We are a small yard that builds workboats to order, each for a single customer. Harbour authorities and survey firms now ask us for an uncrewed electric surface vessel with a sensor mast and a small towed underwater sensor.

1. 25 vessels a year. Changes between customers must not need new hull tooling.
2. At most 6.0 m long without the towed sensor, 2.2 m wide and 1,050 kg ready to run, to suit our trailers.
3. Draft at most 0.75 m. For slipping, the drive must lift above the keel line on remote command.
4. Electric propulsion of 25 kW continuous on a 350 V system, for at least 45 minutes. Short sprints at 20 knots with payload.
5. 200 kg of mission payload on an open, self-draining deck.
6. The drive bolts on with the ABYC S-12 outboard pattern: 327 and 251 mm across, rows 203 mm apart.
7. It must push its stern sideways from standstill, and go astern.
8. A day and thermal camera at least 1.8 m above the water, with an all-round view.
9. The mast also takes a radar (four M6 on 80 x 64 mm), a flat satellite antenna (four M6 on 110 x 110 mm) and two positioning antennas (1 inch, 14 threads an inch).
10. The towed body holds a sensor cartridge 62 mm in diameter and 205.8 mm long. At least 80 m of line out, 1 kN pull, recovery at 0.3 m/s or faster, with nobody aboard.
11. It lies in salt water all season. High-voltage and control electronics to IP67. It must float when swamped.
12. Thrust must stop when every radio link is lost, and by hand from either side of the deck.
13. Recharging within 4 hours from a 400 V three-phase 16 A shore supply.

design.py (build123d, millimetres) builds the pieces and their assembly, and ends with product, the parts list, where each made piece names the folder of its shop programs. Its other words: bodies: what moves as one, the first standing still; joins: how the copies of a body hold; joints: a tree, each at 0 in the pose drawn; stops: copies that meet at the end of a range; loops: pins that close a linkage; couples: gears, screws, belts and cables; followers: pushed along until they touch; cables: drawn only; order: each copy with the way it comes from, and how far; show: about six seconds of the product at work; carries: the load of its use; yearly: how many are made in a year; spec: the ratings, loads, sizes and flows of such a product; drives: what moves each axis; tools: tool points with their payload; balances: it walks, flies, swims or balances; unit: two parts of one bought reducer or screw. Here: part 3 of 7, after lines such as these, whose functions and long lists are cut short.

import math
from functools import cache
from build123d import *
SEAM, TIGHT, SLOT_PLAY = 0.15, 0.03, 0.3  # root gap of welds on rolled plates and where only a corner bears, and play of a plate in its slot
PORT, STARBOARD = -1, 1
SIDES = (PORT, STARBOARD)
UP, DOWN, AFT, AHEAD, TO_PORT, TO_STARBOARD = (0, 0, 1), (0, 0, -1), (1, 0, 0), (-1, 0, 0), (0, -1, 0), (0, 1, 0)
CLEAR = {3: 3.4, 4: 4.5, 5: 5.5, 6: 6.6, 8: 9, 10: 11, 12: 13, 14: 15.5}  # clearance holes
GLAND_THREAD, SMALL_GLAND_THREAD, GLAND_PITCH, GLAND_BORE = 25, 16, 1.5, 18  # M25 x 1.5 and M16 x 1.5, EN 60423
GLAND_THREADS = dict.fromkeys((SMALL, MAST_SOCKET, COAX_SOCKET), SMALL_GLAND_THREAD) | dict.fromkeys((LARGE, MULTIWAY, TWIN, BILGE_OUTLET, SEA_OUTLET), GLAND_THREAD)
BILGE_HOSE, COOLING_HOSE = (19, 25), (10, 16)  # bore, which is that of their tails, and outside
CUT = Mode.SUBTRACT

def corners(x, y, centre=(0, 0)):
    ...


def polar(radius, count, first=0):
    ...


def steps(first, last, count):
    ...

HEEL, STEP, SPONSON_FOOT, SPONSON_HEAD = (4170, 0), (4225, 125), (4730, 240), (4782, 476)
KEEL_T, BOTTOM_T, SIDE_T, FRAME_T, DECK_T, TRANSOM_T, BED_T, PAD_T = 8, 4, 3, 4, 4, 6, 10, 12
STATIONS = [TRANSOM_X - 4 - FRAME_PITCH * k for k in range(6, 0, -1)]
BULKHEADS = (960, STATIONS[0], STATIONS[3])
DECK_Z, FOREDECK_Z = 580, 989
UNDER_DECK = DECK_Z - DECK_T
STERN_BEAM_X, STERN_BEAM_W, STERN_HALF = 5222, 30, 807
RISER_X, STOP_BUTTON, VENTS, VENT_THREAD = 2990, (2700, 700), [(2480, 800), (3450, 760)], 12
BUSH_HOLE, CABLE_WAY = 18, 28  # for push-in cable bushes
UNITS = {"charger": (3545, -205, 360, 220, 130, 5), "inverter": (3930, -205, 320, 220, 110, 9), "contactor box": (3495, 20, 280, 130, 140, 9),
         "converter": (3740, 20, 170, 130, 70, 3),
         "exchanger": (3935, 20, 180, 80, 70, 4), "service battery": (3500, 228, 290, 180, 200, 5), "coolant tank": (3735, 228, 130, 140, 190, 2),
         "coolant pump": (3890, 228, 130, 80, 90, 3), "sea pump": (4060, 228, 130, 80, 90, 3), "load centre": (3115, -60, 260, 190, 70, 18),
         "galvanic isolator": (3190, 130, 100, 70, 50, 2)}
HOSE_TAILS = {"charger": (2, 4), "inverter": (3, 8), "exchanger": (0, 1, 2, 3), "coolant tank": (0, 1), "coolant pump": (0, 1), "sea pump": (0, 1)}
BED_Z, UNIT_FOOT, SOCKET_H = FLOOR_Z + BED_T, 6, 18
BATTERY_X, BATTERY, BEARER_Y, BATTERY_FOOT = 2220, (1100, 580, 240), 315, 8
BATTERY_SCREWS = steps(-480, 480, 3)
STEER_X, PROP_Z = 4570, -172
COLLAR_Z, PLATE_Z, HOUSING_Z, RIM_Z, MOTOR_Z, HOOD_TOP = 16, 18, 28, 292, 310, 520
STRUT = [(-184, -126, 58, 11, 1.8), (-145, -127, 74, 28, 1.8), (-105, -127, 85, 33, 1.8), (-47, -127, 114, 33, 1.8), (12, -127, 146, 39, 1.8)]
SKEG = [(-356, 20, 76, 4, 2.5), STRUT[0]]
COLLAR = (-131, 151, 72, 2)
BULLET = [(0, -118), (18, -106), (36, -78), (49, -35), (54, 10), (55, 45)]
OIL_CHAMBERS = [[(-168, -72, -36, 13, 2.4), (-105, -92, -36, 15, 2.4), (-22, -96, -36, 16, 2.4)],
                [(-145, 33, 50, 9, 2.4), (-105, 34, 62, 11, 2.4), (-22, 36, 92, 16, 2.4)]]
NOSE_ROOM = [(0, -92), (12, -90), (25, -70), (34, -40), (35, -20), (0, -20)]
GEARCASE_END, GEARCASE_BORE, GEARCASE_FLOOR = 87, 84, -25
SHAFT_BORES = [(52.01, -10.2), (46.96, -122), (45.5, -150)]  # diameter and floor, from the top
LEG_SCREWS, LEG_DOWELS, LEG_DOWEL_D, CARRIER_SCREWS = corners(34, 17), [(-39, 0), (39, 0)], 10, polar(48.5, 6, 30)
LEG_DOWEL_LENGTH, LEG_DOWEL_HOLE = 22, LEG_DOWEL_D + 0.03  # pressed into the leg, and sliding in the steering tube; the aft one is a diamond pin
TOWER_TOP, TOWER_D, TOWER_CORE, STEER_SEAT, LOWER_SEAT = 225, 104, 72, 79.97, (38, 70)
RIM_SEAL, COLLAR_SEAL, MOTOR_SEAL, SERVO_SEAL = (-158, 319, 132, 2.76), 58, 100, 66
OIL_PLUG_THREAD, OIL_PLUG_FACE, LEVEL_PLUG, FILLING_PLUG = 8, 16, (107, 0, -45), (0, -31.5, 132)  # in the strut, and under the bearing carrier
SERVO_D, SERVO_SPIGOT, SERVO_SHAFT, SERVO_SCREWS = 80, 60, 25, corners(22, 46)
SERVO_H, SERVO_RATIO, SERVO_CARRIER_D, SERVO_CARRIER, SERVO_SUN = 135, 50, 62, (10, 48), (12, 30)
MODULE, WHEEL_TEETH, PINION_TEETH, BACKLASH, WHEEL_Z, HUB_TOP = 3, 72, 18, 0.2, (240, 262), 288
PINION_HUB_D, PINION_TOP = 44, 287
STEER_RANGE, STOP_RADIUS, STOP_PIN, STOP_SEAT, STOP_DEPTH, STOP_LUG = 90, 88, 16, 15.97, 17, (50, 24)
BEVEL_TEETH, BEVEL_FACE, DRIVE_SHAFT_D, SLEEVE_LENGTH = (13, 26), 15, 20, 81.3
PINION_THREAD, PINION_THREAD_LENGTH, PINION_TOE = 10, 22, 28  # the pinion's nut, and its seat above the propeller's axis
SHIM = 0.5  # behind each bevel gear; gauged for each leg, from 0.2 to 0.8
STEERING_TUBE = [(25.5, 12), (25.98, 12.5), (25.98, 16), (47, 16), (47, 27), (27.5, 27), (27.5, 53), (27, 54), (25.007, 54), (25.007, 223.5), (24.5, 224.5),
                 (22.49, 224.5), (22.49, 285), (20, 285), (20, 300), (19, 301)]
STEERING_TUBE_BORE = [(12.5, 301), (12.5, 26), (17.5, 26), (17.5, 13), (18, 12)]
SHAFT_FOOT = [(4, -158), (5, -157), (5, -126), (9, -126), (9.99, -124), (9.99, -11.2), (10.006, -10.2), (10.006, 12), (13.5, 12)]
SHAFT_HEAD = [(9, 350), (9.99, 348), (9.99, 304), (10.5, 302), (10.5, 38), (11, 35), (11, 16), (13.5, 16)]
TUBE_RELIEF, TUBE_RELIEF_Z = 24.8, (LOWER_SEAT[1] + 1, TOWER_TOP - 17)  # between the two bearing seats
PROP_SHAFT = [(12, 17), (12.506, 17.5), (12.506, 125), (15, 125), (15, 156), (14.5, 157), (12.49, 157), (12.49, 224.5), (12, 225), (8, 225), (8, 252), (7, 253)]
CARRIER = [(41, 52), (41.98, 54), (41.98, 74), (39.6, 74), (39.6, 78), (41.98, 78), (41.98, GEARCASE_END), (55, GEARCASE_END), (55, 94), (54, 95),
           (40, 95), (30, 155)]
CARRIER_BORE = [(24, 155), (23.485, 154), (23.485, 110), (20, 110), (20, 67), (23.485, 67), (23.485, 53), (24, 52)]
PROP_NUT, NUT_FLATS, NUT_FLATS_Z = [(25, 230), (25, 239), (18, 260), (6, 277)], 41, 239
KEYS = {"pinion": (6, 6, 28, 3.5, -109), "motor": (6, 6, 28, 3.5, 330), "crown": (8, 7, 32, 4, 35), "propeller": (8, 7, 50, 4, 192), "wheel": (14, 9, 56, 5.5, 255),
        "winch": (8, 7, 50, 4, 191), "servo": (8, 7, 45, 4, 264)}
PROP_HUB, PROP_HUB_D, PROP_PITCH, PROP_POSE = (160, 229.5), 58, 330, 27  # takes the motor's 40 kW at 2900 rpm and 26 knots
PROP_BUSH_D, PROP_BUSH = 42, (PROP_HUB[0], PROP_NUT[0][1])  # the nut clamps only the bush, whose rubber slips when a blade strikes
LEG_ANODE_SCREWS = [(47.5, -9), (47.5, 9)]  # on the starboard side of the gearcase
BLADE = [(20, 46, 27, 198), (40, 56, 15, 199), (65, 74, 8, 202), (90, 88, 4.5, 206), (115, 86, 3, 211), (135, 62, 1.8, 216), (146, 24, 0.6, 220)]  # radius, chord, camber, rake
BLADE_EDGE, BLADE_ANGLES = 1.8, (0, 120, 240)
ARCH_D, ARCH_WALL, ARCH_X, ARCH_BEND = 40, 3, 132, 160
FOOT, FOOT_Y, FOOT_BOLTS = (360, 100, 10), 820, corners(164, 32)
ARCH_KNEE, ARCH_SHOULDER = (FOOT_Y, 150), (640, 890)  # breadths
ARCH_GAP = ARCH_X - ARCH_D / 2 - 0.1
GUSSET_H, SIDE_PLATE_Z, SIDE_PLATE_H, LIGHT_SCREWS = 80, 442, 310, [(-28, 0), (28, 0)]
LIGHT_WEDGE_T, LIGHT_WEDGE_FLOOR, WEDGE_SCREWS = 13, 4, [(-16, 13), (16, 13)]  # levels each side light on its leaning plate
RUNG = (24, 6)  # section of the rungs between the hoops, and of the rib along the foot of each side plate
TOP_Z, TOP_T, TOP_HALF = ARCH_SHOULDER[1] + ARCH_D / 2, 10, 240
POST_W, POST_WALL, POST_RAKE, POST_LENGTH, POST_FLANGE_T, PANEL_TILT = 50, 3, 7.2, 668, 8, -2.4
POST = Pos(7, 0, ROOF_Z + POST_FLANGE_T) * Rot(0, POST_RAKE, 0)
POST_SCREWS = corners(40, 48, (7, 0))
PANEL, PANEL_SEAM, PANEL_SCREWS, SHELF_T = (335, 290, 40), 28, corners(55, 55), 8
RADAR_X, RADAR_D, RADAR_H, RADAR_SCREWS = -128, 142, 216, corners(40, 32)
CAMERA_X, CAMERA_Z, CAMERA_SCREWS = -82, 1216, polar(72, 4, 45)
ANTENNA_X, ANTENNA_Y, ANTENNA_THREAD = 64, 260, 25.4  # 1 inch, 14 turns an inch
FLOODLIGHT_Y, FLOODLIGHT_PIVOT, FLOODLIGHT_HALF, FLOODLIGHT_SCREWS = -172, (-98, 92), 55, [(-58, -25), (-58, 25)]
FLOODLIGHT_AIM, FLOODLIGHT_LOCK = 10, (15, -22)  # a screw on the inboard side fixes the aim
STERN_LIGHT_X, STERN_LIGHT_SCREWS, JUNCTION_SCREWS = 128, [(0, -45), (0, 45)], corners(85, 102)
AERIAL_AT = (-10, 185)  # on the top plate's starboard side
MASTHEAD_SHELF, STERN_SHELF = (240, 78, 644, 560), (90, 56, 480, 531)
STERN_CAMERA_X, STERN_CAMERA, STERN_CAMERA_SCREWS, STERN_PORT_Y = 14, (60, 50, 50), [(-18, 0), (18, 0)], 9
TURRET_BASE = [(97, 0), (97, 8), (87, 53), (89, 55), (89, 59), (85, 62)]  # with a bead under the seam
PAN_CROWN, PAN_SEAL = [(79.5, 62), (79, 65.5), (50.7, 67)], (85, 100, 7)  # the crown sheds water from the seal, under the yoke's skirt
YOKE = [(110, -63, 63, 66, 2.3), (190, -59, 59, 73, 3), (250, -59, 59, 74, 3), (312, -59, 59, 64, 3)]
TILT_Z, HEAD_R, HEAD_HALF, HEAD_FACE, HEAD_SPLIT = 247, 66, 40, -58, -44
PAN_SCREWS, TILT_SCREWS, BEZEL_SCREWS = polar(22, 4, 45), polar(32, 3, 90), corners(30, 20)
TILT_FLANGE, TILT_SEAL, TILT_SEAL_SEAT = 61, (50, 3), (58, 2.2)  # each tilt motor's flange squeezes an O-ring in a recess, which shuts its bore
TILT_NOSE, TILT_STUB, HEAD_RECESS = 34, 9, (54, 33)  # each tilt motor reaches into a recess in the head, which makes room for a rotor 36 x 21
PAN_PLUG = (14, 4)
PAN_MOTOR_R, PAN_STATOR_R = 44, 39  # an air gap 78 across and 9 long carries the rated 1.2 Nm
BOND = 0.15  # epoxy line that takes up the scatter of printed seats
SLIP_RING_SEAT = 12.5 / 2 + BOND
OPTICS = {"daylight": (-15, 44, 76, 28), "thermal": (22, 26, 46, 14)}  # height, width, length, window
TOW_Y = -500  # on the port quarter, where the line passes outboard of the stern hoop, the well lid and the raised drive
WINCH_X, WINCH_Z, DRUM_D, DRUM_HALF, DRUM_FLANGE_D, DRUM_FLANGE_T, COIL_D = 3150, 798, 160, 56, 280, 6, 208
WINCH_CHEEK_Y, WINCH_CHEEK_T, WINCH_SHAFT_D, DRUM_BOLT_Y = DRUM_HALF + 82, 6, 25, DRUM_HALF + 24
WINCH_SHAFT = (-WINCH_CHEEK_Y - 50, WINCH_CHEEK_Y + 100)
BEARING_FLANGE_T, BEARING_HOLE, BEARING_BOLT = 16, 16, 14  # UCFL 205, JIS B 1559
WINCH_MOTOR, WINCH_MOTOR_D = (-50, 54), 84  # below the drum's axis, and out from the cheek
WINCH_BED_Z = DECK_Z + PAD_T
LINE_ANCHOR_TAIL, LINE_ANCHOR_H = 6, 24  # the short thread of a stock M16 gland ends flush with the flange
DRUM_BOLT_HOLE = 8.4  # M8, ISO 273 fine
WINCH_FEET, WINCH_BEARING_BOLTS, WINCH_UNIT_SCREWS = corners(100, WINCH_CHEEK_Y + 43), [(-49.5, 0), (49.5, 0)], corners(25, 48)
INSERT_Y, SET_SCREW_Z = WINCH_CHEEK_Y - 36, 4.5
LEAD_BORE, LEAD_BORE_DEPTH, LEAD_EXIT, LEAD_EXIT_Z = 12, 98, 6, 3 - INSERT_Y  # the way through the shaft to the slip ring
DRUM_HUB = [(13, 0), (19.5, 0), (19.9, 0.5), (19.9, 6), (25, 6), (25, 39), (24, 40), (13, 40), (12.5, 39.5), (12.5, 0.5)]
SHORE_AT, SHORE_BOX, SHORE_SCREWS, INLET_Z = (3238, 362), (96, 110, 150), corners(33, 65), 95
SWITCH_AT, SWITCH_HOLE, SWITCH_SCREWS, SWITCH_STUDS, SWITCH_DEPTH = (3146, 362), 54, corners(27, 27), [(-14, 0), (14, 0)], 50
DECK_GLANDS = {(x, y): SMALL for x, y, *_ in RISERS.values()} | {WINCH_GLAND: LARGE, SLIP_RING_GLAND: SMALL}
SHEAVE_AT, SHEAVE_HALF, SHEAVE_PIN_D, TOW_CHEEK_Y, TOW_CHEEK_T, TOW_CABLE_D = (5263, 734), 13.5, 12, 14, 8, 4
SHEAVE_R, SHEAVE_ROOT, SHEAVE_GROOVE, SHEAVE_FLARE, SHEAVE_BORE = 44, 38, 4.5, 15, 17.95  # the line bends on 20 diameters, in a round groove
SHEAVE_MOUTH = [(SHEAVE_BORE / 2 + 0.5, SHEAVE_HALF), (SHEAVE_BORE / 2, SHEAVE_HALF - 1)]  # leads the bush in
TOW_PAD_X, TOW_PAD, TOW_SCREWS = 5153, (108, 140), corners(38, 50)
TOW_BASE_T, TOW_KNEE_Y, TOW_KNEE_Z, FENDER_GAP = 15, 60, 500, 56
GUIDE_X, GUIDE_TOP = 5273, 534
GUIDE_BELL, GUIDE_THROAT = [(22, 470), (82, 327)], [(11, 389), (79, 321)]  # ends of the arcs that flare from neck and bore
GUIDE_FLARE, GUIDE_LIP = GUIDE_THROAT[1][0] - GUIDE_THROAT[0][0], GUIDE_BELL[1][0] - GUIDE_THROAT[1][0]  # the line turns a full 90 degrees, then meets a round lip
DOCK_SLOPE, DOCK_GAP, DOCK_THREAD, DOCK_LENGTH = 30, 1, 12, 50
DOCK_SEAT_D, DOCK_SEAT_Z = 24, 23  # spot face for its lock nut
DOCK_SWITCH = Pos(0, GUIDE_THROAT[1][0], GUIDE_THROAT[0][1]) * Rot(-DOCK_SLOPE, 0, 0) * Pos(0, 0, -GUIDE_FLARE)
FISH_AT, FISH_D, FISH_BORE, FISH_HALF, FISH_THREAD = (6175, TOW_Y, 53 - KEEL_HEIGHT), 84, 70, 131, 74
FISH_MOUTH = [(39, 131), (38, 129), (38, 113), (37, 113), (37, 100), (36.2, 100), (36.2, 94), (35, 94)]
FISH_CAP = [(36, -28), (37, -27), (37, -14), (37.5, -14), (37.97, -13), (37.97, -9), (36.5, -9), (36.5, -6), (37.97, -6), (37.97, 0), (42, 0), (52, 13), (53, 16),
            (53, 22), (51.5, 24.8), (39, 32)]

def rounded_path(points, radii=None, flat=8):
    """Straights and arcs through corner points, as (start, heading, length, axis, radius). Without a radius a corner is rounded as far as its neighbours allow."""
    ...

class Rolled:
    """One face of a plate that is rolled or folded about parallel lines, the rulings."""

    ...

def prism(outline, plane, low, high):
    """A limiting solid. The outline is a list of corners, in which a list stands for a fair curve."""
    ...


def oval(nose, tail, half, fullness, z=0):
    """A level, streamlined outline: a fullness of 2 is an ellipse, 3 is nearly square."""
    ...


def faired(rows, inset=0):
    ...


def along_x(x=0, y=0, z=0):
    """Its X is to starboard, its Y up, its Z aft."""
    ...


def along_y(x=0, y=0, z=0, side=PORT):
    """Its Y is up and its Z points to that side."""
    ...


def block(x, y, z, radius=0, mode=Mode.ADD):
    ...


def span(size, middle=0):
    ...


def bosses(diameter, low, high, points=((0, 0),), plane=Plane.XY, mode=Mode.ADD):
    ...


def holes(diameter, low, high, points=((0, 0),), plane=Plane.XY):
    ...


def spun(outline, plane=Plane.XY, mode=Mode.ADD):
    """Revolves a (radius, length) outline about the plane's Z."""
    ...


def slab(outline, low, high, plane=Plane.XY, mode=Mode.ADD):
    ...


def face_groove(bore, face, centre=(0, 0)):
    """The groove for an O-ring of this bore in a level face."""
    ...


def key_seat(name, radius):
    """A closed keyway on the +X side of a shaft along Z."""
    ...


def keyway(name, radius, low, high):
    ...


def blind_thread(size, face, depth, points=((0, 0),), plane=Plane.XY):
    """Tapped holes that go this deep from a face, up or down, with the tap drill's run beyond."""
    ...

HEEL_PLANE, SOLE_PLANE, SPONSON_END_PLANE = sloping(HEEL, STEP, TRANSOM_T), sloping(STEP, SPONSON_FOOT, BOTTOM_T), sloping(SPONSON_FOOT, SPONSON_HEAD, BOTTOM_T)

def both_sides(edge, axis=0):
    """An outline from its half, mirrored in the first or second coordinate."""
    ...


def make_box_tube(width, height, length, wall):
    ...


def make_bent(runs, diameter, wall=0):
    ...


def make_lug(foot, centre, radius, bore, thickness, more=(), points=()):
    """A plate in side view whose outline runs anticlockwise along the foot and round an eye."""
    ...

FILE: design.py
def make_servo_output():
    low, high = WHEEL_Z[0] - MOTOR_Z, PINION_TOP - MOTOR_Z
    width, height, length, depth, middle = KEYS["servo"]
    with BuildPart() as shaft:
        bosses(SERVO_SHAFT, low + 0.5, high)
        block((0, SERVO_SHAFT / 2 + height - depth), span(width), span(length, middle - MOTOR_Z))
        bosses(32, high, 11)
        bosses(SERVO_CARRIER_D, SERVO_CARRIER[0] + 0.1, SERVO_CARRIER[1] - 0.1)
        holes(SERVO_SUN[0] + 1, SERVO_SUN[1] - 0.5, SERVO_CARRIER[1])
        holes(8, low, low + 22)
    return shaft.part


def flank(teeth, play, depths):
    """Radius and half angle of an involute tooth at these heights over the pitch circle, in modules."""
    pitch = MODULE * teeth / 2
    base = pitch * math.cos(math.radians(20))
    roll = lambda r: math.tan(a := math.acos(min(base / r, 1))) - a
    return [(r, (math.pi * MODULE / 2 - play) / (2 * pitch) + roll(pitch) - roll(r)) for r in (pitch + MODULE * d for d in depths)]


def gear_outline(teeth):
    side = flank(teeth, BACKLASH, steps(-1.25, 1, 6))
    return [[(r * math.cos(t + way * a), r * math.sin(t + way * a)) for r, a in side[::-way]] for t in steps(0, math.tau, teeth)[:-1] for way in (-1, 1)]


WHEEL_BLANK = [(23, TOWER_TOP), (28.5, TOWER_TOP), (28.5, 227), (38, 229), (38, WHEEL_Z[0]), (111, WHEEL_Z[0]), (111, WHEEL_Z[1]), (38, WHEEL_Z[1]),
               (38, HUB_TOP - 1), (37, HUB_TOP), (23, HUB_TOP), (22.5, HUB_TOP - 0.5), (22.5, TOWER_TOP + 0.5)]


def make_steering_wheel():
    """Wheel and pinion are case-hardened, and their teeth are packed with marine gear grease."""
    with BuildPart() as wheel:
        slab(gear_outline(WHEEL_TEETH), *WHEEL_Z)
        holes(60, *WHEEL_Z)
        spun([*WHEEL_BLANK[:4], *WHEEL_BLANK[8:]])
        keyway("wheel", 22.5, TOWER_TOP, HUB_TOP)
        holes(STOP_SEAT, WHEEL_Z[1] - STOP_DEPTH, WHEEL_Z[1], [(-STOP_RADIUS, 0)])
    return wheel.part


def make_steering_pinion():
    with BuildPart() as pinion:
        slab(gear_outline(PINION_TEETH), *WHEEL_Z)
        bosses(PINION_HUB_D, WHEEL_Z[1], PINION_TOP)
        holes(SERVO_SHAFT, WHEEL_Z[0], PINION_TOP)
        keyway("servo", SERVO_SHAFT / 2, WHEEL_Z[0], PINION_TOP)
    return pinion.part


def make_steering_tube():
    with BuildPart() as tube:
        spun(STEERING_TUBE + STEERING_TUBE_BORE)
        spun([*((TUBE_RELIEF, z) for z in TUBE_RELIEF_Z), *((26, z) for z in TUBE_RELIEF_Z[::-1])], mode=CUT)
        holes(CLEAR[8], COLLAR_Z, 27, LEG_SCREWS)
        holes(LEG_DOWEL_HOLE, COLLAR_Z, 27, LEG_DOWELS)
        key_seat("wheel", 22.5)
    return tube.part


def make_shaft_nut():
    with BuildPart() as nut:
        spun([(20, 0), (29, 0), (29, 6), (25, 9), (20, 9)])
        with PolarLocations(29, 4):
            Box(5, 6, 20, mode=CUT)
    return nut.part


# ================================================================ Leg and propeller
PROP_LINE = along_x(z=PROP_Z)


def leg_casting(stock=0):
    """Strut, skeg, gearcase and collar, with this much stock on the faces that are milled."""
    end = GEARCASE_END + stock
    with BuildPart() as leg:
        add(faired(STRUT))
        add(faired(SKEG))
        spun([BULLET, (BULLET[-1][0], end), (0, end + stock / 2)], PROP_LINE)
        spun([(0, 10), (11, 55), (11, 83), (0, 85)], along_x(z=PROP_Z - 54))
        loft([oval(-100, 115, 24, 2, -2), oval(*COLLAR, 9)])
        extrude(oval(*COLLAR, 9), COLLAR_Z - 9 + 3 * stock, UP)
        for side in SIDES if stock else ():
            split(bisect_by=Plane(Pos(0, 0, COLLAR_Z + 2 * stock) * Rot(side * 1.2, 0, 0)), keep=Keep.BOTTOM)
    return leg.part


def leg_rooms():
    """The cored hollows in nose and strut, which hold the gear oil."""
    with BuildPart() as nose:
        spun(NOSE_ROOM, PROP_LINE)
    return [nose.part, *map(faired, OIL_CHAMBERS)]


def make_leg():
    casting, rooms = leg_casting(), leg_rooms()
    with BuildPart() as leg:
        add(casting)
        add(rooms, mode=CUT)
        spun([(0, GEARCASE_FLOOR), (GEARCASE_BORE / 2, GEARCASE_FLOOR), (GEARCASE_BORE / 2, GEARCASE_END - 1), (GEARCASE_BORE / 2 + 1, GEARCASE_END),
              (0, GEARCASE_END)], PROP_LINE, CUT)
        for diameter, floor in SHAFT_BORES:
            holes(diameter, floor, COLLAR_Z)
        spun([(0, COLLAR_Z - 27), (27, COLLAR_Z), (0, COLLAR_Z)], mode=CUT)
        blind_thread(8, COLLAR_Z, -17, LEG_SCREWS)
        holes(LEG_DOWEL_D - 0.03, COLLAR_Z - 13, COLLAR_Z, LEG_DOWELS)
        face_groove(COLLAR_SEAL, COLLAR_Z)
        for diameter, low, high in ((OIL_PLUG_FACE, 0, 20), (OIL_PLUG_THREAD, -12, 0), (6.8, -30, 0)):
            holes(diameter, low, high, plane=along_x(*LEVEL_PLUG))
        blind_thread(5, GEARCASE_END, -14, CARRIER_SCREWS, PROP_LINE)
    return leg.part


def make_shaft(diameter, ends, keys):
    with BuildPart() as shaft:
        bosses(diameter, *ends)
        chamfer(shaft.edges().filter_by(GeomType.CIRCLE), 0.5)
        for name in keys:
            key_seat(name, diameter / 2)
    return shaft.part


def make_drive_shaft():
    with BuildPart() as shaft:
        spun([(0, SHAFT_FOOT[0][1]), *SHAFT_FOOT, *SHAFT_HEAD[::-1], (0, SHAFT_HEAD[0][1])])
        key_seat("pinion", DRIVE_SHAFT_D / 2)
        key_seat("motor", DRIVE_SHAFT_D / 2)
    return shaft.part


def make_key(name):
    width, height, length, depth, _ = KEYS[name]
    with BuildPart() as key:
        with BuildSketch(along_x(-depth)):
            SlotOverall(length, width, rotation=90)
        extrude(amount=height)
    return key.part


def make_bevel_gear(crown):
    """One of the bevel pair, with the cones' apex at the origin. Its spiral teeth are drawn straight."""
    teeth, mate = BEVEL_TEETH[::-1] if crown else BEVEL_TEETH
    cone, reach = math.atan2(teeth, mate), MODULE * math.hypot(teeth, mate) / 2
    toe = 1 - BEVEL_FACE / reach
    heel = lambda height, scale=1: (scale * (reach * math.sin(cone) + height * math.cos(cone)), scale * (reach * math.cos(cone) - height * math.sin(cone)))
    virtual, ray = teeth / math.cos(cone), Vector(math.sin(cone), 0, math.cos(cone))
    side = [(heel(r - MODULE * virtual / 2), math.pi / teeth - a / math.cos(cone)) for r, a in flank(virtual, 0.25, (-1.25, -0.6, 0, 0.6, 1.2))]
    gap = [Vector(r * math.cos(a), way * r * math.sin(a), z) for way in (1, -1) for (r, z), a in side[::way]]
    cutter = Solid.make_loft([Wire.make_polygon([p * (scale * reach / p.dot(ray)) for p in gap]) for scale in (toe - 0.08, 1.05)], True)
    hub, end = (19, 52 - SHIM) if crown else (17.47, 80)
    with BuildPart() as gear:
        spun([*([(0, 16), (20, 16)] if crown else [(0, heel(-5, toe)[1])]), heel(-5, toe), heel(MODULE, toe), heel(MODULE), heel(-5), (heel(-5)[0], heel(-5)[1] + 3),
              (hub, heel(-5)[1] + 4), (hub, end - 2), (15.5, end), (0, end)])
        add([cutter.rotate(Axis.Z, angle) for angle in steps(0, 360, teeth)[:-1]], mode=CUT)
        name, bore, floor = ("crown", 25, 10) if crown else ("pinion", DRIVE_SHAFT_D, SHAFT_FOOT[2][1] - PROP_Z - 1)
        holes(bore, floor, end)
        keyway(name, bore / 2, floor, end)
        if not crown:
            holes(CLEAR[PINION_THREAD], 0, floor)
            holes(19, 0, PINION_TOE)
    return gear.part


def make_propeller_shaft():
    with BuildPart() as shaft:
        spun([(0, PROP_SHAFT[0][1]), *PROP_SHAFT, (0, PROP_SHAFT[-1][1])])
        blind_thread(8, PROP_SHAFT[0][1], 20)
        blind_thread(5, PROP_SHAFT[-1][1], -14)
        key_seat("crown", 12.5)
        key_seat("propeller", 12.5)
    return shaft.part

def make_bearing_carrier():
    with BuildPart() as carrier:
        spun(CARRIER + CARRIER_BORE)
        holes(CLEAR[5], GEARCASE_END, 95, CARRIER_SCREWS)
        holes(5, GEARCASE_END, 95, LEG_ANODE_SCREWS)
        holes(OIL_PLUG_FACE, 0, 6, plane=along_y(*FILLING_PLUG))
        holes(OIL_PLUG_THREAD, -12, 0, plane=along_y(*FILLING_PLUG))
    return carrier.part


def make_leg_anode():
    """A segment on the bearing carrier's bare flange, next to the propeller."""
    with BuildPart() as anode:
        spun([(40.3, 95), (57, 95), (57, 122), (46, 145), (32, 145)])
        block((0, 60), span(64), (95, 145), mode=Mode.INTERSECT)
        holes(10, 95, 102, CARRIER_SCREWS)
        holes(CLEAR[5], 95, 104, LEG_ANODE_SCREWS)
        holes(9.5, 104, 145, LEG_ANODE_SCREWS)
    return anode.part


def blade_chord(radius, chord, rake):
    """Leading and trailing edge of a right-handed blade's face at one radius."""
    angle = math.atan2(PROP_PITCH, math.tau * radius)
    return [Vector(radius, way * chord / 2 * math.cos(angle), rake + way * chord / 2 * math.sin(angle)) for way in (-1, 1)]


def blade():
    sections, across, forward = [], Vector(0, BLADE_EDGE, 0), Vector(0, 0, -BLADE_EDGE)
    for radius, chord, camber, rake in BLADE:
        lead, trail = blade_chord(radius, chord, rake)
        back = [p + across + forward for p in (trail, (lead + trail) / 2 - Vector(0, 0, 2 * camber), lead)]
        sections.append(Wire([*Wire.make_polygon([back[2], lead + forward, lead, trail, trail + across, back[0]], False).edges(), Edge.make_bezier(*back)]))
    return Solid.make_loft(sections)


def propeller_casting(low, high):
    with BuildPart() as casting:
        bosses(PROP_HUB_D, low, high, plane=Plane(Rot(0, 0, BLADE_ANGLES[1] / 2)))
        add([blade().rotate(Axis.Z, angle) for angle in BLADE_ANGLES])
        fillet([e for e in casting.edges() if e.geom_type == GeomType.BSPLINE and math.hypot((e @ 0.5).X, (e @ 0.5).Y) < PROP_HUB_D / 2 + 1], 2)
    return casting.part


def make_propeller():
    casting = propeller_casting(*PROP_HUB)
    with BuildPart() as propeller:
        add(casting)
        holes(PROP_BUSH_D, *PROP_HUB)
    return propeller.part


def make_propeller_bush():
    """Two bronze sleeves with rubber between them, drawn as one."""
    with BuildPart() as bush:
        bosses(PROP_BUSH_D + 0.05, *PROP_BUSH)
        chamfer(bush.edges().filter_by(GeomType.CIRCLE), 1)
        holes(25, *PROP_BUSH)
        keyway("propeller", 12.5, *PROP_BUSH)
    return bush.part


def make_propeller_nut():
    with BuildPart() as nut:
        with BuildSketch(Plane.XZ):
            with BuildLine():
                Polyline(PROP_NUT[-1], (0, PROP_NUT[-1][1]), (0, PROP_NUT[0][1]), *PROP_NUT[:2])
                ThreePointArc(*PROP_NUT[1:])
            make_face()
        revolve(axis=Axis.Z)
        blind_thread(16, PROP_NUT[0][1], 26)
        holes(CLEAR[5], PROP_NUT[0][1], PROP_NUT[-1][1])  # for the locking screw
        for side in SIDES:
            block(span(10, side * (NUT_FLATS / 2 + 5)), span(60), (NUT_FLATS_Z, PROP_NUT[-1][1]), mode=CUT)
    return nut.part


# ================================================================ Mast
def arch_path():
    return rounded_path([(0, y, z) for y, z in both_sides([(FOOT_Y, FOOT[2]), ARCH_KNEE, ARCH_SHOULDER])], [ARCH_BEND] * 4)


ARCH_SLANT = Vector(0, ARCH_SHOULDER[0] - ARCH_KNEE[0], ARCH_SHOULDER[1] - ARCH_KNEE[1]).normalized()
ARCH_CABLE_Y = 190


def side_plate_plane(side):
    y = ARCH_KNEE[0] + ARCH_SLANT.Y / ARCH_SLANT.Z * (SIDE_PLATE_Z - ARCH_KNEE[1])
    return Plane((0, side * y, SIDE_PLATE_Z), (-side, 0, 0), (0, side * ARCH_SLANT.Z, -ARCH_SLANT.Y))


def make_arch_hoop():
    tube = make_bent(arch_path(), ARCH_D, ARCH_WALL)
    with BuildPart() as hoop:
        add(tube)
        holes(BUSH_HOLE, 0, ARCH_D, [(side * ARCH_CABLE_Y, ARCH_SHOULDER[1]) for side in SIDES], along_x())
    return hoop.part


def make_arch_plate(height, thickness, light=False):
    """A plate between the two hoops."""
    with BuildPart() as plate:
        Box(2 * ARCH_GAP, height, thickness)
        if light:
            holes(4, *span(thickness), WEDGE_SCREWS)
            holes(10, *span(thickness))
    return plate.part


def make_mast_rib():
    """Its ends are coped to the hoops."""
    with BuildPart() as rib:
        with BuildSketch():
            Rectangle(2 * ARCH_X, RUNG[0])
            with Locations(both_sides([(ARCH_X, 0)])):
                Circle(ARCH_X - ARCH_GAP, mode=CUT)
        extrude(amount=RUNG[1] / 2, both=True)
    return rib.part


ROOF_WAYS = {"radar": (-86, 0), "post": (7, 0), "floodlight": (20, -95), "stern light": (100, 0)}


def make_top_plate():
    with BuildPart() as plate:
        with BuildSketch():
            RectangleRounded(2 * ARCH_X + 20, 2 * TOP_HALF, 12)
            with Locations((RADAR_X, 0)):
                Circle(RADAR_D / 2 + 14)
        extrude(amount=TOP_T)
        holes(26, 0, TOP_T, [AERIAL_AT])
        holes(8, 0, TOP_T, POST_SCREWS)
        holes(6, 0, TOP_T, [(x, FLOODLIGHT_Y + y) for x, y in FLOODLIGHT_SCREWS] + [(STERN_LIGHT_X, y) for _, y in STERN_LIGHT_SCREWS])
        holes(CLEAR[6], 0, TOP_T, JUNCTION_SCREWS + [(RADAR_X + x, y) for x, y in RADAR_SCREWS])
        for name, point in ROOF_WAYS.items():
            holes(36 if name == "post" else BUSH_HOLE, 0, TOP_T, [point])
    return plate.part


POST_PORT_Z, POST_PORT_D = 235, 20  # cable exits under the shelf


def make_post():
    tube = make_box_tube(POST_W, POST_W, 3 * POST_LENGTH, POST_WALL)
    with BuildPart() as post:
        add(tube)
        split(bisect_by=Plane(Rot(0, -POST_RAKE, 0)), keep=Keep.TOP)
        split(bisect_by=Plane(Pos(0, 0, POST_LENGTH) * Rot(0, PANEL_TILT, 0)), keep=Keep.BOTTOM)
        holes(POST_PORT_D, -POST_W, POST_W, [(0, POST_PORT_Z - 30)], Plane.XZ)
        holes(POST_PORT_D, -POST_W, 0, [(0, POST_PORT_Z), (0, MASTHEAD_SHELF[3])], along_x())
        holes(POST_PORT_D, 0, POST_W, [(STERN_PORT_Y, STERN_SHELF[3])], along_x())
    return post.part


def post_x(z):
    return POST.position.X + (z - POST.position.Z) * math.tan(math.radians(POST_RAKE))


def post_window(low, high):
    half = POST_W / 2 / math.cos(math.radians(POST_RAKE)) + 0.1
    block((post_x(low) - half, post_x(high) + half), span(POST_W + 0.2), (low, high), mode=CUT)


def make_post_flange():
    with BuildPart() as flange:
        block(span(106, POST.position.X), span(122), (0, POST_FLANGE_T), 12)
        holes(CLEAR[8], 0, POST_FLANGE_T, POST_SCREWS)
        holes(36, 0, POST_FLANGE_T, [ROOF_WAYS["post"]])
    return flange.part


def make_camera_shelf():
    low = CAMERA_Z - SHELF_T
    with BuildPart() as shelf:
        bosses(216, low, CAMERA_Z, [(CAMERA_X, 0)])
        block((CAMERA_X, 88), span(110), (low, CAMERA_Z), 12)
        post_window(low, CAMERA_Z)
        holes(CLEAR[6], low, CAMERA_Z, [(CAMERA_X + x, y) for x, y in CAMERA_SCREWS])
        holes(40, low, CAMERA_Z, [(CAMERA_X, 0)])
    return shelf.part


def make_antenna_arm():
    with BuildPart() as arm:
        block(span(80, ANTENNA_X), span(2 * ANTENNA_Y + 80), (CAMERA_Z, CAMERA_Z + TOP_T), 20)
        post_window(CAMERA_Z, CAMERA_Z + TOP_T)
        holes(26, CAMERA_Z, CAMERA_Z + TOP_T, [(ANTENNA_X, side * ANTENNA_Y) for side in SIDES])
    return arm.part


def make_antenna():
    with BuildPart() as antenna:
        spun([(0, 0), (26, 0), (27, 18), [(38, 72), (35, 82), (20, 90), (0, 92)]])
        holes(ANTENNA_THREAD, 0, 24)
    return antenna.part


def make_antenna_mount():
    with BuildPart() as mount:
        bosses(74, -18, 0)
        bosses(ANTENNA_THREAD, 0, TOP_T + 20)
    return mount.part


def make_radar():
    with BuildPart() as radar:
        spun([(0, 0), (RADAR_D / 2 + 1, 0), (RADAR_D / 2 + 1, 54), (RADAR_D / 2 - 1, 55), (RADAR_D / 2, 57), (RADAR_D / 2 - 5, RADAR_H), (0, RADAR_H)])
        fillet(radar.edges().sort_by(Axis.Z)[-1], 34)
        holes(6, 0, 14, RADAR_SCREWS)
    return radar.part


def make_satellite_panel():
    with BuildPart() as panel:
        block(span(PANEL[0]), span(PANEL[1]), (0, PANEL[2]), 14)
        fillet(panel.edges().group_by(Axis.Z)[-1], 3)
        with BuildSketch(Plane.XY.offset(PANEL_SEAM)):
            RectangleRounded(PANEL[0] + 2, PANEL[1] + 2, 15)
            RectangleRounded(PANEL[0] - 3, PANEL[1] - 3, 12.5, mode=CUT)
        extrude(amount=2, mode=CUT)  # seam under the radome
        holes(6, 0, 15, PANEL_SCREWS)
    return panel.part


def make_stern_camera():
    """A day and a thermal lens side by side, looking aft."""
    length, width, height = STERN_CAMERA
    with BuildPart() as camera:
        block(span(length), span(width), (0, height), 4)
        holes(16, length / 2 - 2, length / 2, [(-11, 28), (11, 28)], along_x())
        holes(6, 0, 12, STERN_CAMERA_SCREWS)
    return camera.part


JUNCTION_GAP = 16


def make_junction_unit():
    with BuildPart() as unit:
        block(span(214), span(230), (-48, -JUNCTION_GAP), 14)
        block((-100, 25), span(150), (-82, -48), 28)
        fillet(unit.edges().group_by(Axis.Z)[0], 20)
        bosses(44, -98, -48)
        fillet(unit.edges().group_by(Axis.Z)[0], 12)
        bosses(16, -JUNCTION_GAP, 0, JUNCTION_SCREWS)
        holes(6, -14, 0, JUNCTION_SCREWS)
    return unit.part


FLOODLIGHT_FACE = Rolled([(0, y, z) for y, z in both_sides([(FLOODLIGHT_HALF, 130), (FLOODLIGHT_HALF, 0)])], AFT, [9, 9])
AIMED = Pos(FLOODLIGHT_PIVOT[0], 0, FLOODLIGHT_PIVOT[1]) * Rot(0, FLOODLIGHT_AIM, 0)
LOCK_AXIS = along_y(FLOODLIGHT_LOCK[0], 0, FLOODLIGHT_LOCK[1], STARBOARD)
LAMP_AXES = [along_y(side=PORT), along_y(side=STARBOARD), LOCK_AXIS]


def make_floodlight_bracket():
    x, z = FLOODLIGHT_PIVOT
    with BuildPart() as bracket:
        add(FLOODLIGHT_FACE.plate(4, prism([(-78, -1), (-38, -1), (-38, 24), [(x + 14, z + 12), (x - 3, z + 18), (x - 16, z + 8), (x - 17, z - 7)], (-78, 24)],
                                           Plane.XZ, -99, 99)))
        holes(CLEAR[6], -99, 99, [FLOODLIGHT_PIVOT], Plane.XZ)
        holes(CLEAR[6], 0, 99, plane=Plane(AIMED * LOCK_AXIS.location))
        holes(CLEAR[6], 0, 4, FLOODLIGHT_SCREWS)
    return bracket.part


def make_floodlight():
    half = FLOODLIGHT_HALF - 4
    with BuildPart() as lamp:
        slab([(-22, -36), (50, -36), (88, -8), (88, 30), (-22, 30)], -half, half, Plane.XZ)
        block((-32, 92), span(2 * half), (30, 36), 6)  # visor
        for y in steps(-40, 40, 5):
            block((-12, 88), span(4, y), (36, 47))  # cooling fins
        block((-23, -19), span(2 * half - 14), (-29, 24), mode=CUT)
        for axis in LAMP_AXES:
            holes(6, half - 14, half, plane=axis)
    return lamp.part


def make_light_wedge(side):
    """Its face is plumb, and its back lies on the side plate."""
    back = Plane(LIGHT_SEATS[side > 0].inverse() * SIDE_PLATES[side > 0]).offset(1.5)
    with BuildPart() as wedge:
        extrude(oval(-41, 41, 26, 2), 2 * LIGHT_WEDGE_T, DOWN)
        split(bisect_by=back, keep=Keep.TOP)
        holes(10, -2 * LIGHT_WEDGE_T, 0)
        holes(CLEAR[4], -LIGHT_WEDGE_FLOOR, 0, LIGHT_SCREWS)
        holes(8.5, -2 * LIGHT_WEDGE_T, -LIGHT_WEDGE_FLOOR, LIGHT_SCREWS)
        holes(2.8, 0, 12, WEDGE_SCREWS, back)
    return wedge.part


def make_side_light(side):
    """The lens stands proud of the forward half of the housing."""
    with BuildPart() as lamp:
        add(faired([(0, -40, 40, 25, 2), (12, -38, 38, 23, 2), (19, -29, 29, 17, 2), (22, -14, 14, 8, 2)]))
        spun([(0, 11), (22, 11), [(21, 19), (14, 27), (0, 30)]], Plane((side * 12, 0, 0)))
        holes(4, 0, 10, LIGHT_SCREWS)
    return lamp.part


# ================================================================ Camera turret
def make_turret_base():
    with BuildPart() as base:
        spun([(SLIP_RING_SEAT, 0), *TURRET_BASE, *PAN_CROWN, (50 + BOND, 66), (50 + BOND, 48), (47, 48), (47, 8), (SLIP_RING_SEAT, 8)])
        spun([(54, 15), (91, 15), (82, 58), (54, 58)], mode=CUT)
        holes(24, 0, 15, polar(72, 4))
        holes(7, 0, 12, CAMERA_SCREWS)
        holes(CLEAR[4], 0, 8, PAN_SCREWS)
        holes(8, 0, 4.5, PAN_SCREWS)
        holes(7, 0, 8, [PAN_PLUG])
    return base.part


def make_turret_yoke():
    room = faired(YOKE, 3) & prism(both_sides([(80, 112), (80, 204), (45, 204), (45, 174)]), along_x(), -80, 80)
    crown = Solid.make_box(160, 200, 80, Plane((-80, -100, TILT_Z))) - Solid.make_cylinder(61, 200, along_y(y=100, z=TILT_Z))
    with BuildPart() as yoke:
        add(faired(YOKE))
        add(crown, mode=CUT)
        spun([(0, 34), (39, 34), (40 - BOND, 35), (40 - BOND, 58), (42, 58), (42.5, 59), (42.5, 68), (80.5, 68), (80.5, 63), (84.5, 63), (74, 116), (70, 121), (0, 121)])
        block(span(200), span(2 * HEAD_HALF + 4), (TILT_Z - HEAD_R - 3, 330), mode=CUT)
        add(room, mode=CUT)
        spun([(0, 40), (35, 40), (35, 72), (77, 72), (78, 75), (70.5, 115), (0, 115)], mode=CUT)
        holes(2 * SLIP_RING_SEAT, 34, 40)
        holes(CLEAR[4], 34, 40, PAN_SCREWS)
        holes(9, 170, 180, PAN_SCREWS)  # for the driver
        for side in SIDES:
            arm = along_y(z=TILT_Z, side=side)
            holes(50.4, HEAD_HALF, TILT_FLANGE, plane=arm)
            holes(TILT_SEAL_SEAT[0], TILT_FLANGE - TILT_SEAL_SEAT[1], TILT_FLANGE, plane=arm)
            holes(74, TILT_FLANGE, 80, plane=arm)
            holes(2.3, 48, TILT_FLANGE, TILT_SCREWS, arm)
            block(span(10), span(18, side * 60), (195, 209), mode=CUT)  # cable way, which opens only under the cap, outboard of the seal
            block(span(10), span(8, side * (TILT_FLANGE + 4)), (195, 214), mode=CUT)
    return yoke.part


def make_turret_cap():
    with BuildPart() as cap:
        spun([(26, 64), (36.6, 64), [(36.6, 70), (22, 75), (0, 77)], (0, 73), (26, 71)])
        holes(3.2, 64, 80, TILT_SCREWS)
        holes(6.2, 68, 80, TILT_SCREWS)
        block(span(8), (-38, -24), (64, 69.2), mode=CUT)
    return cap.part


def make_head(bezel):
    """The camera head and its front bezel, which shuts both cameras into their pockets."""
    with BuildPart() as head:
        bosses(2 * HEAD_R, -HEAD_HALF, HEAD_HALF, plane=Plane.XZ)
        fillet(head.edges().filter_by(GeomType.CIRCLE), 5)
        block((HEAD_FACE, HEAD_SPLIT) if bezel else (HEAD_SPLIT, HEAD_R + 1), span(200), span(200), mode=Mode.INTERSECT)
        for z, width, length, window in OPTICS.values():
            block((HEAD_FACE + 6, HEAD_FACE + 6.2 + length), span(width + 0.3), span(width + 0.3, z), mode=CUT)
            if bezel:
                holes(window + 0.2, 0, 2, [(0, z)], along_x(HEAD_FACE))
                holes(window - 4, 0, 7, [(0, z)], along_x(HEAD_FACE))
        holes(3.2 if bezel else 2.3, 0, 27, BEZEL_SCREWS, along_x(HEAD_FACE))
        if bezel:
            holes(6.2, 0, 8, BEZEL_SCREWS, along_x(HEAD_FACE))
        else:
            block((-8, 22), span(14), (0, 32), mode=CUT)  # cable way
            holes(10, -HEAD_HALF, HEAD_HALF, plane=Plane.XZ)
            for side in SIDES:
                holes(*HEAD_RECESS, HEAD_HALF, plane=along_y(side=side))
                add(tilt_stub(BOND).moved(along_y(side=side).location), mode=CUT)
    return head.part


def tilt_stub(play=0):
    """The flatted shaft end of a tilt motor. It is bonded into the head, which leaves no backlash."""
    tip = HEAD_RECESS[1] - TILT_STUB
    return Solid.make_cylinder(8 + play, TILT_STUB, Plane.XY.offset(tip)) - Solid.make_box(20, 5, 20, Plane((-10, 6.5 + play, tip - 5)))


def make_tilt_stator():
    with BuildPart() as stator:
        spun([(10.05, TILT_NOSE), (25, TILT_NOSE), (25, TILT_FLANGE), (35, TILT_FLANGE), (35, 64), (4, 64), (4, 58), (18.3, 58), (18.3, TILT_NOSE + 3),
              (10.05, TILT_NOSE + 3)])
        holes(3.2, TILT_FLANGE, 64, TILT_SCREWS)
    return stator.part


def make_tilt_rotor():
    with BuildPart() as rotor:
        spun([(0, HEAD_RECESS[1]), (10, HEAD_RECESS[1]), (10, TILT_NOSE + 3.1), (18, TILT_NOSE + 3.1), (18, 57.9), (0, 57.9)])
        add(tilt_stub())
        holes(8, 0, 60)
    return rotor.part


def make_pan_stator():
    with BuildPart() as stator:
        spun([(10.05, 8), (PAN_MOTOR_R, 8), (PAN_MOTOR_R, 15.5), (PAN_STATOR_R, 15.5), (PAN_STATOR_R, 25), (10.05, 25)])
        holes(4, 8, 16, PAN_SCREWS)
    return stator.part


def make_pan_rotor():
    with BuildPart() as rotor:
        spun([(7, 9), (10, 9), (10, 25.1), (PAN_STATOR_R + 0.4, 25.1), (PAN_STATOR_R + 0.4, 16), (PAN_MOTOR_R, 16), (PAN_MOTOR_R, 34), (7, 34)])
        holes(4, 26.5, 34, PAN_SCREWS)
    return rotor.part


def make_camera_core(name):
    _, width, length, window = OPTICS[name]
    with BuildPart() as core:
        block(span(width), span(width), (0, length), 2)
        holes(window - 4, 0, 3)
    return core.part


# ================================================================ Winch, and towing gear
DRUM_LEAD_R, LINE_END_Z = DRUM_D / 2 + 12, -(DRUM_HALF + DRUM_FLANGE_T + LINE_ANCHOR_H)
WINCH_CHEEK_FACE = Rolled([(0, WINCH_CHEEK_Y, 100), (0, WINCH_CHEEK_Y, WINCH_BED_Z - WINCH_Z), (0, WINCH_CHEEK_Y + 63, WINCH_BED_Z - WINCH_Z)], AFT, [15])


def deck_gland_holes(side):
    for point, kind in DECK_GLANDS.items():
        if point[1] * side > 0:
            holes(GLAND_THREADS[kind], 0, PAD_T, [point])


def make_winch_bed():
    """It spans from the aft bulkhead to the next frame."""
    with BuildPart() as bed:
        block((BULKHEADS[2] + 30, 3300), span(2 * WINCH_CHEEK_Y + 170, TOW_Y), (0, PAD_T), 15)
        block((BULKHEADS[2] - 20, STATIONS[4] + 20), (TOW_Y - WINCH_CHEEK_Y - 85, -400), (0, PAD_T), 15)
        block((3080, 3240), span(2 * WINCH_CHEEK_Y - 20, TOW_Y), (0, PAD_T), 30, CUT)
        holes(8, 0, PAD_T, [(WINCH_X + x, TOW_Y + y) for x, y in WINCH_FEET])
        deck_gland_holes(PORT)
    return bed.part


def make_gland_plate():
    with BuildPart() as plate:
        block((RISER_X - 28, SHORE_AT[0]), span(90, SHORE_AT[1]), (0, PAD_T), 15)
        block(span(SHORE_BOX[0] + 8, SHORE_AT[0]), span(SHORE_BOX[1] + 60, SHORE_AT[1]), (0, PAD_T), 15)
        holes(CABLE_WAY, 0, PAD_T, [SHORE_AT])
        holes(6, 0, PAD_T, SHORE_SCREWS, Plane((*SHORE_AT, 0)))
        holes(SWITCH_HOLE, 0, PAD_T, [SWITCH_AT])
        holes(5, 0, PAD_T, SWITCH_SCREWS, Plane((*SWITCH_AT, 0)))
        deck_gland_holes(STARBOARD)
    return plate.part


def make_winch_cheek():
    foot = WINCH_BED_Z - WINCH_Z
    with BuildPart() as cheek:
        add(WINCH_CHEEK_FACE.plate(-WINCH_CHEEK_T, prism(both_sides([(120, foot - 1), (120, foot + 40), (68, 30), (40, 62)]), Plane.XZ, -400, 0)))
        for diameter, points in ((34, [(0, 0)]), (CLEAR[BEARING_BOLT], WINCH_BEARING_BOLTS), (CLEAR[8], WINCH_UNIT_SCREWS), (70, [(0, -115)])):
            holes(diameter, 0, WINCH_CHEEK_T, points, along_y(y=WINCH_CHEEK_Y, side=STARBOARD))
        holes(CLEAR[8], foot, foot + WINCH_CHEEK_T, [p for p in WINCH_FEET if p[1] > 0])
    return cheek.part


def make_drum_hub():
    with BuildPart() as hub:
        spun(DRUM_HUB)
        holes(DRUM_BOLT_HOLE, -30, 30, [(0, DRUM_BOLT_Y - DRUM_HALF)], along_x())
    return hub.part


def make_drum_shaft():
    keyed, end = make_shaft(WINCH_SHAFT_D, WINCH_SHAFT, ["winch"]), WINCH_SHAFT[0]
    with BuildPart() as shaft:
        add(keyed)
        holes(DRUM_BOLT_HOLE, *span(WINCH_SHAFT_D), [(0, side * DRUM_BOLT_Y) for side in SIDES], along_x())
        spun([(0, end), (LEAD_BORE / 2, end), (LEAD_BORE / 2, end + LEAD_BORE_DEPTH - 0.3 * LEAD_BORE), (0, end + LEAD_BORE_DEPTH)], mode=CUT)
        holes(LEAD_EXIT, 0, WINCH_SHAFT_D, plane=along_y(z=LEAD_EXIT_Z, side=STARBOARD))
    return shaft.part


def make_drum_flange():
    with BuildPart() as flange:
        bosses(DRUM_FLANGE_D, 0, DRUM_FLANGE_T)
        holes(40, 0, DRUM_FLANGE_T)
        holes(28, 0, DRUM_FLANGE_T, polar(52, 4, 45))
        holes(SMALL_GLAND_THREAD, 0, DRUM_FLANGE_T, [(0, DRUM_LEAD_R)])  # for the line's anchor
    return flange.part


def make_line_anchor():
    """A cone under its cap grips the braid at the tow line's inboard end, and the cores run on to the slip ring; drawn as one."""
    thread, bore = SMALL_GLAND_THREAD / 2, TOW_CABLE_D / 2
    with BuildPart() as anchor:
        slab(polar(12.1, 6), 0, 6)
        holes(TOW_CABLE_D, 0, 6)
        spun([(bore, 0), (6, -LINE_ANCHOR_TAIL), (thread, -LINE_ANCHOR_TAIL), (thread, 0), (10, 0), (10, 18), (6, LINE_ANCHOR_H), (bore, LINE_ANCHOR_H)])
    return anchor.part


def make_cable_coil():
    with BuildPart() as coil:
        bosses(COIL_D, 0, 2 * DRUM_HALF)
        holes(DRUM_D, 0, 2 * DRUM_HALF)
        bosses(TOW_CABLE_D, DRUM_HALF + LINE_END_Z, 0, [(0, DRUM_LEAD_R)])  # the inboard end, in its anchor
    return coil.part


def make_flange_bearing():
    with BuildPart() as housing:
        extrude(oval(-65, 65, 34, 1.7), BEARING_FLANGE_T, UP)
        bosses(64, 0, 27)
        holes(34.1, 0, 27)
        holes(BEARING_HOLE, 0, BEARING_FLANGE_T, WINCH_BEARING_BOLTS)
    return housing.part


def make_bearing_insert():
    with BuildPart() as ring:
        bosses(34, 0, 34)
        holes(WINCH_SHAFT_D + 0.02, 0, 34)
        holes(5, 0, 17, plane=along_x(z=SET_SCREW_Z))
    return ring.part


def make_winch_gearmotor():
    with BuildPart() as gearbox:
        block(span(70), span(116), (0, 20), 8)
        block(span(120), (-84, 58), (20, 90), 16)
        bosses(WINCH_MOTOR_D, 55, 225, [WINCH_MOTOR], Plane((0, 0, 0), (0, 1, 0), (1, 0, 0)))  # motor, brake and encoder
        holes(8, 0, 18, WINCH_UNIT_SCREWS)
        holes(40.1, 0, 90)
        holes(84, 40, 68)
    return gearbox.part


def make_worm_wheel():
    """Disc springs clamp the wheel between friction cones on its hub. It slips at 150 Nm, which is 1.5 to 1.8 kN in the line; drawn as one."""
    with BuildPart() as wheel:
        bosses(40, 10, 110)
        bosses(82, 40.1, 67.9)
        spun([(20, 91), (35, 93), (35, 97), (20, 99)])  # disc springs
        slab(polar(31, 6), 99, 108)  # setting nut
        holes(WINCH_SHAFT_D, 0, 110)
        keyway("winch", WINCH_SHAFT_D / 2, 0, 110)
    return wheel.part


def make_slip_ring_case():
    with BuildPart() as case:
        block(span(70), span(116), (0, 18), 8)
        bosses(68, 0, 56)
        holes(8, 0, 18, WINCH_UNIT_SCREWS)
        holes(44.1, 0, 50)
    return case.part


def make_slip_ring_rotor():
    with BuildPart() as rotor:
        bosses(44, 0, 46)
        holes(WINCH_SHAFT_D - 0.03, 0, 42)
    return rotor.part


def make_tow_cheek():
    foot, beam, toe, low = DECK_Z + PAD_T + TOW_BASE_T, STERN_BEAM_X + STERN_BEAM_W / 2, TOW_PAD_X - TOW_PAD[0] / 2 + 6, GUIDE_TOP - 34
    plate = make_lug([(5228, 716), (toe, foot + 2), (toe, foot), (beam - 12, foot), (beam + 3, foot - 15), (GUIDE_X - 26, GUIDE_TOP), (GUIDE_X - 26, low),
                      (GUIDE_X + 26, low), (GUIDE_X + 26, 548), (GUIDE_X + 19, 578)], SHEAVE_AT, 25, SHEAVE_PIN_D, TOW_CHEEK_T)
    notch = 2 * math.sqrt(GUIDE_BELL[0][0] ** 2 - TOW_CHEEK_Y ** 2) + SEAM
    with BuildPart() as cheek:
        add(plate)
        block(span(notch, GUIDE_X), span(TOW_CHEEK_T), (low, GUIDE_TOP), mode=CUT)  # for the guide's neck
    return cheek.part


def make_towing_knee():
    """A girder under the towing seat, from the sponson's end to the stern beam."""
    beam = STERN_BEAM_X - STERN_BEAM_W / 2
    on_sponson = lambda z: (SPONSON_HEAD[0] + (z - SPONSON_HEAD[1]) * SPONSON_END_PLANE.y_dir.X / SPONSON_END_PLANE.y_dir.Z + TIGHT, z)
    with BuildPart() as knee:
        slab([on_sponson(UNDER_DECK), on_sponson(TOW_KNEE_Z), (beam, TOW_KNEE_Z), (beam, UNDER_DECK)], *span(KEEL_T), Plane.XZ)
    return knee.part


def make_sheave():
    flare, radius = math.radians(SHEAVE_FLARE), SHEAVE_GROOVE / 2
    seat = (SHEAVE_ROOT + radius * (1 - math.sin(flare)), radius * math.cos(flare))
    lip = (SHEAVE_R, seat[1] + (SHEAVE_R - seat[0]) * math.tan(flare))
    with BuildPart() as sheave:
        with BuildSketch(Plane.XZ):
            with BuildLine():
                cheeks = Polyline(*both_sides([seat, lip, (SHEAVE_R, SHEAVE_HALF), (SHEAVE_BORE / 2, SHEAVE_HALF)], 1))
                ThreePointArc(cheeks @ 1, (SHEAVE_ROOT, 0), cheeks @ 0)
            make_face()
        revolve(axis=Axis.Z)
        spun([(0, SHEAVE_HALF), *SHEAVE_MOUTH], mode=CUT)
    return sheave.part


def make_cable_guide():
    (neck, rim), (throat, mouth) = GUIDE_BELL, GUIDE_THROAT
    with BuildPart() as guide:
        with BuildSketch(Plane.XZ):
            with BuildLine():
                Polyline(throat, (throat[0], GUIDE_TOP - 2), (throat[0] + 2, GUIDE_TOP), (neck[0], GUIDE_TOP), neck)
                TangentArc(neck, rim, tangent=(0, -1))
                edge = Line(rim, (rim[0], mouth[1] + GUIDE_LIP))
                TangentArc(edge @ 1, mouth, tangent=(0, -1))
                TangentArc(throat, mouth, tangent=(0, -1))
            make_face()
        revolve(axis=Axis.Z)
        holes(DOCK_THREAD, -3, 35, plane=Plane(DOCK_SWITCH))
        holes(DOCK_SEAT_D, DOCK_SEAT_Z, DOCK_LENGTH, plane=Plane(DOCK_SWITCH))
    return guide.part


def make_dock_switch():
    with BuildPart() as switch:
        bosses(DOCK_THREAD, DOCK_GAP, DOCK_LENGTH)
        slab(polar(7.5, 6), DOCK_LENGTH - 10, DOCK_LENGTH - 2)  # spanner flats
    return switch.part


def make_dock_switch_nut():
    with BuildPart() as nut:
        slab(polar(9.8, 6), 0, 4)
        holes(DOCK_THREAD, 0, 4)
    return nut.part


def make_load_pin():
    grip = TOW_CHEEK_Y + TOW_CHEEK_T
    with BuildPart() as pin:
        bosses(22, grip, grip + 16)
        bosses(SHEAVE_PIN_D, 0.3 - grip, grip)
        bosses(10, -grip - 14, 0)
    return pin.part

def make_towed_housing():
    with BuildPart() as housing:
        spun(both_sides([(FISH_D / 2, FISH_HALF), *FISH_MOUTH], 1))
    return housing.part


def make_towed_cap():
    with BuildPart() as cap:
        spun([(7, FISH_CAP[0][1]), *FISH_CAP, (8, 32), (8, 10), (7, 10)])
    return cap.part


# ================================================================ Bought equipment
def sockets(name):
    """A unit's sockets or hose tails: one row forward, one row aft."""
    _, _, length, width, _, count = UNITS[name]
    rows = [(-1, count // 2), (1, count - count // 2)]
    return [(end * (length / 2 - 22), (k - (n - 1) / 2) * min(40, (width - 34) / max(n - 1, 1))) for end, n in rows for k in range(n)]


def make_unit(name):
    _, _, length, width, height, _ = UNITS[name]
    with BuildPart() as unit:
        block(span(length), span(width + 38), (0, UNIT_FOOT), 8)
        block(span(length), span(width), (0, height), 0 if width < 100 else 12)
        if width < 100:
            fillet(unit.edges().group_by(Axis.Z)[-1].filter_by(Axis.X), 30)
        if name in ("charger", "converter"):
            for y in steps(12 - width / 2, width / 2 - 12, 9):
                block(span(length - 90), span(4, y), (height, height + 14))
        if name == "contactor box":
            for x, cover in ((-50, 44), (5, 26), (50, 26)):
                block(span(cover, x), span(100), (height, height + 10), 4)  # covers of the inverter's, charger's and converter's fuses
        for k, socket in enumerate(sockets(name)):
            bosses(COOLING_HOSE[0] if k in HOSE_TAILS.get(name, ()) else 18, height - 20, height + SOCKET_H, [socket])
        holes(CLEAR[6], 0, UNIT_FOOT, corners(length / 2 - 15, width / 2 + 10))
    return unit.part


BATTERY_SOCKETS = [(500, -25), (500, 25), (450, -120)]


def make_battery():
    length, width, height = BATTERY
    with BuildPart() as pack:
        block(span(length), span(width), (0, height), 25)
        block(span(length + 8), span(width + 8), (height - 40, height - 32), 28)
        block(span(length - 60), span(2 * BEARER_Y + 36), (0, BATTERY_FOOT), 10)
        block((330, 420), span(70), (height, height + 30), 8)  # service disconnect
        bosses(30, height, height + 8, BATTERY_SOCKETS)
        holes(CLEAR[8], 0, BATTERY_FOOT, [(x, side * BEARER_Y) for x in BATTERY_SCREWS for side in SIDES])
    return pack.part


def make_shore_breaker():
    length, width, height = SHORE_BOX
    with BuildPart() as box:
        block(span(length), span(width + 38), (0, UNIT_FOOT), 8)
        block(span(length), span(width), (0, height), 10)
        block(span(76), span(8, -width / 2), (70, 130), 3)  # flap over the toggle and the test button
        bosses(CABLE_WAY - 1, 1 - PAD_T, 0)
        holes(GLAND_THREAD, -14, 0, plane=along_y(0, width / 2, INLET_Z, STARBOARD))
        holes(CLEAR[6], 0, UNIT_FOOT, SHORE_SCREWS)
    return box.part
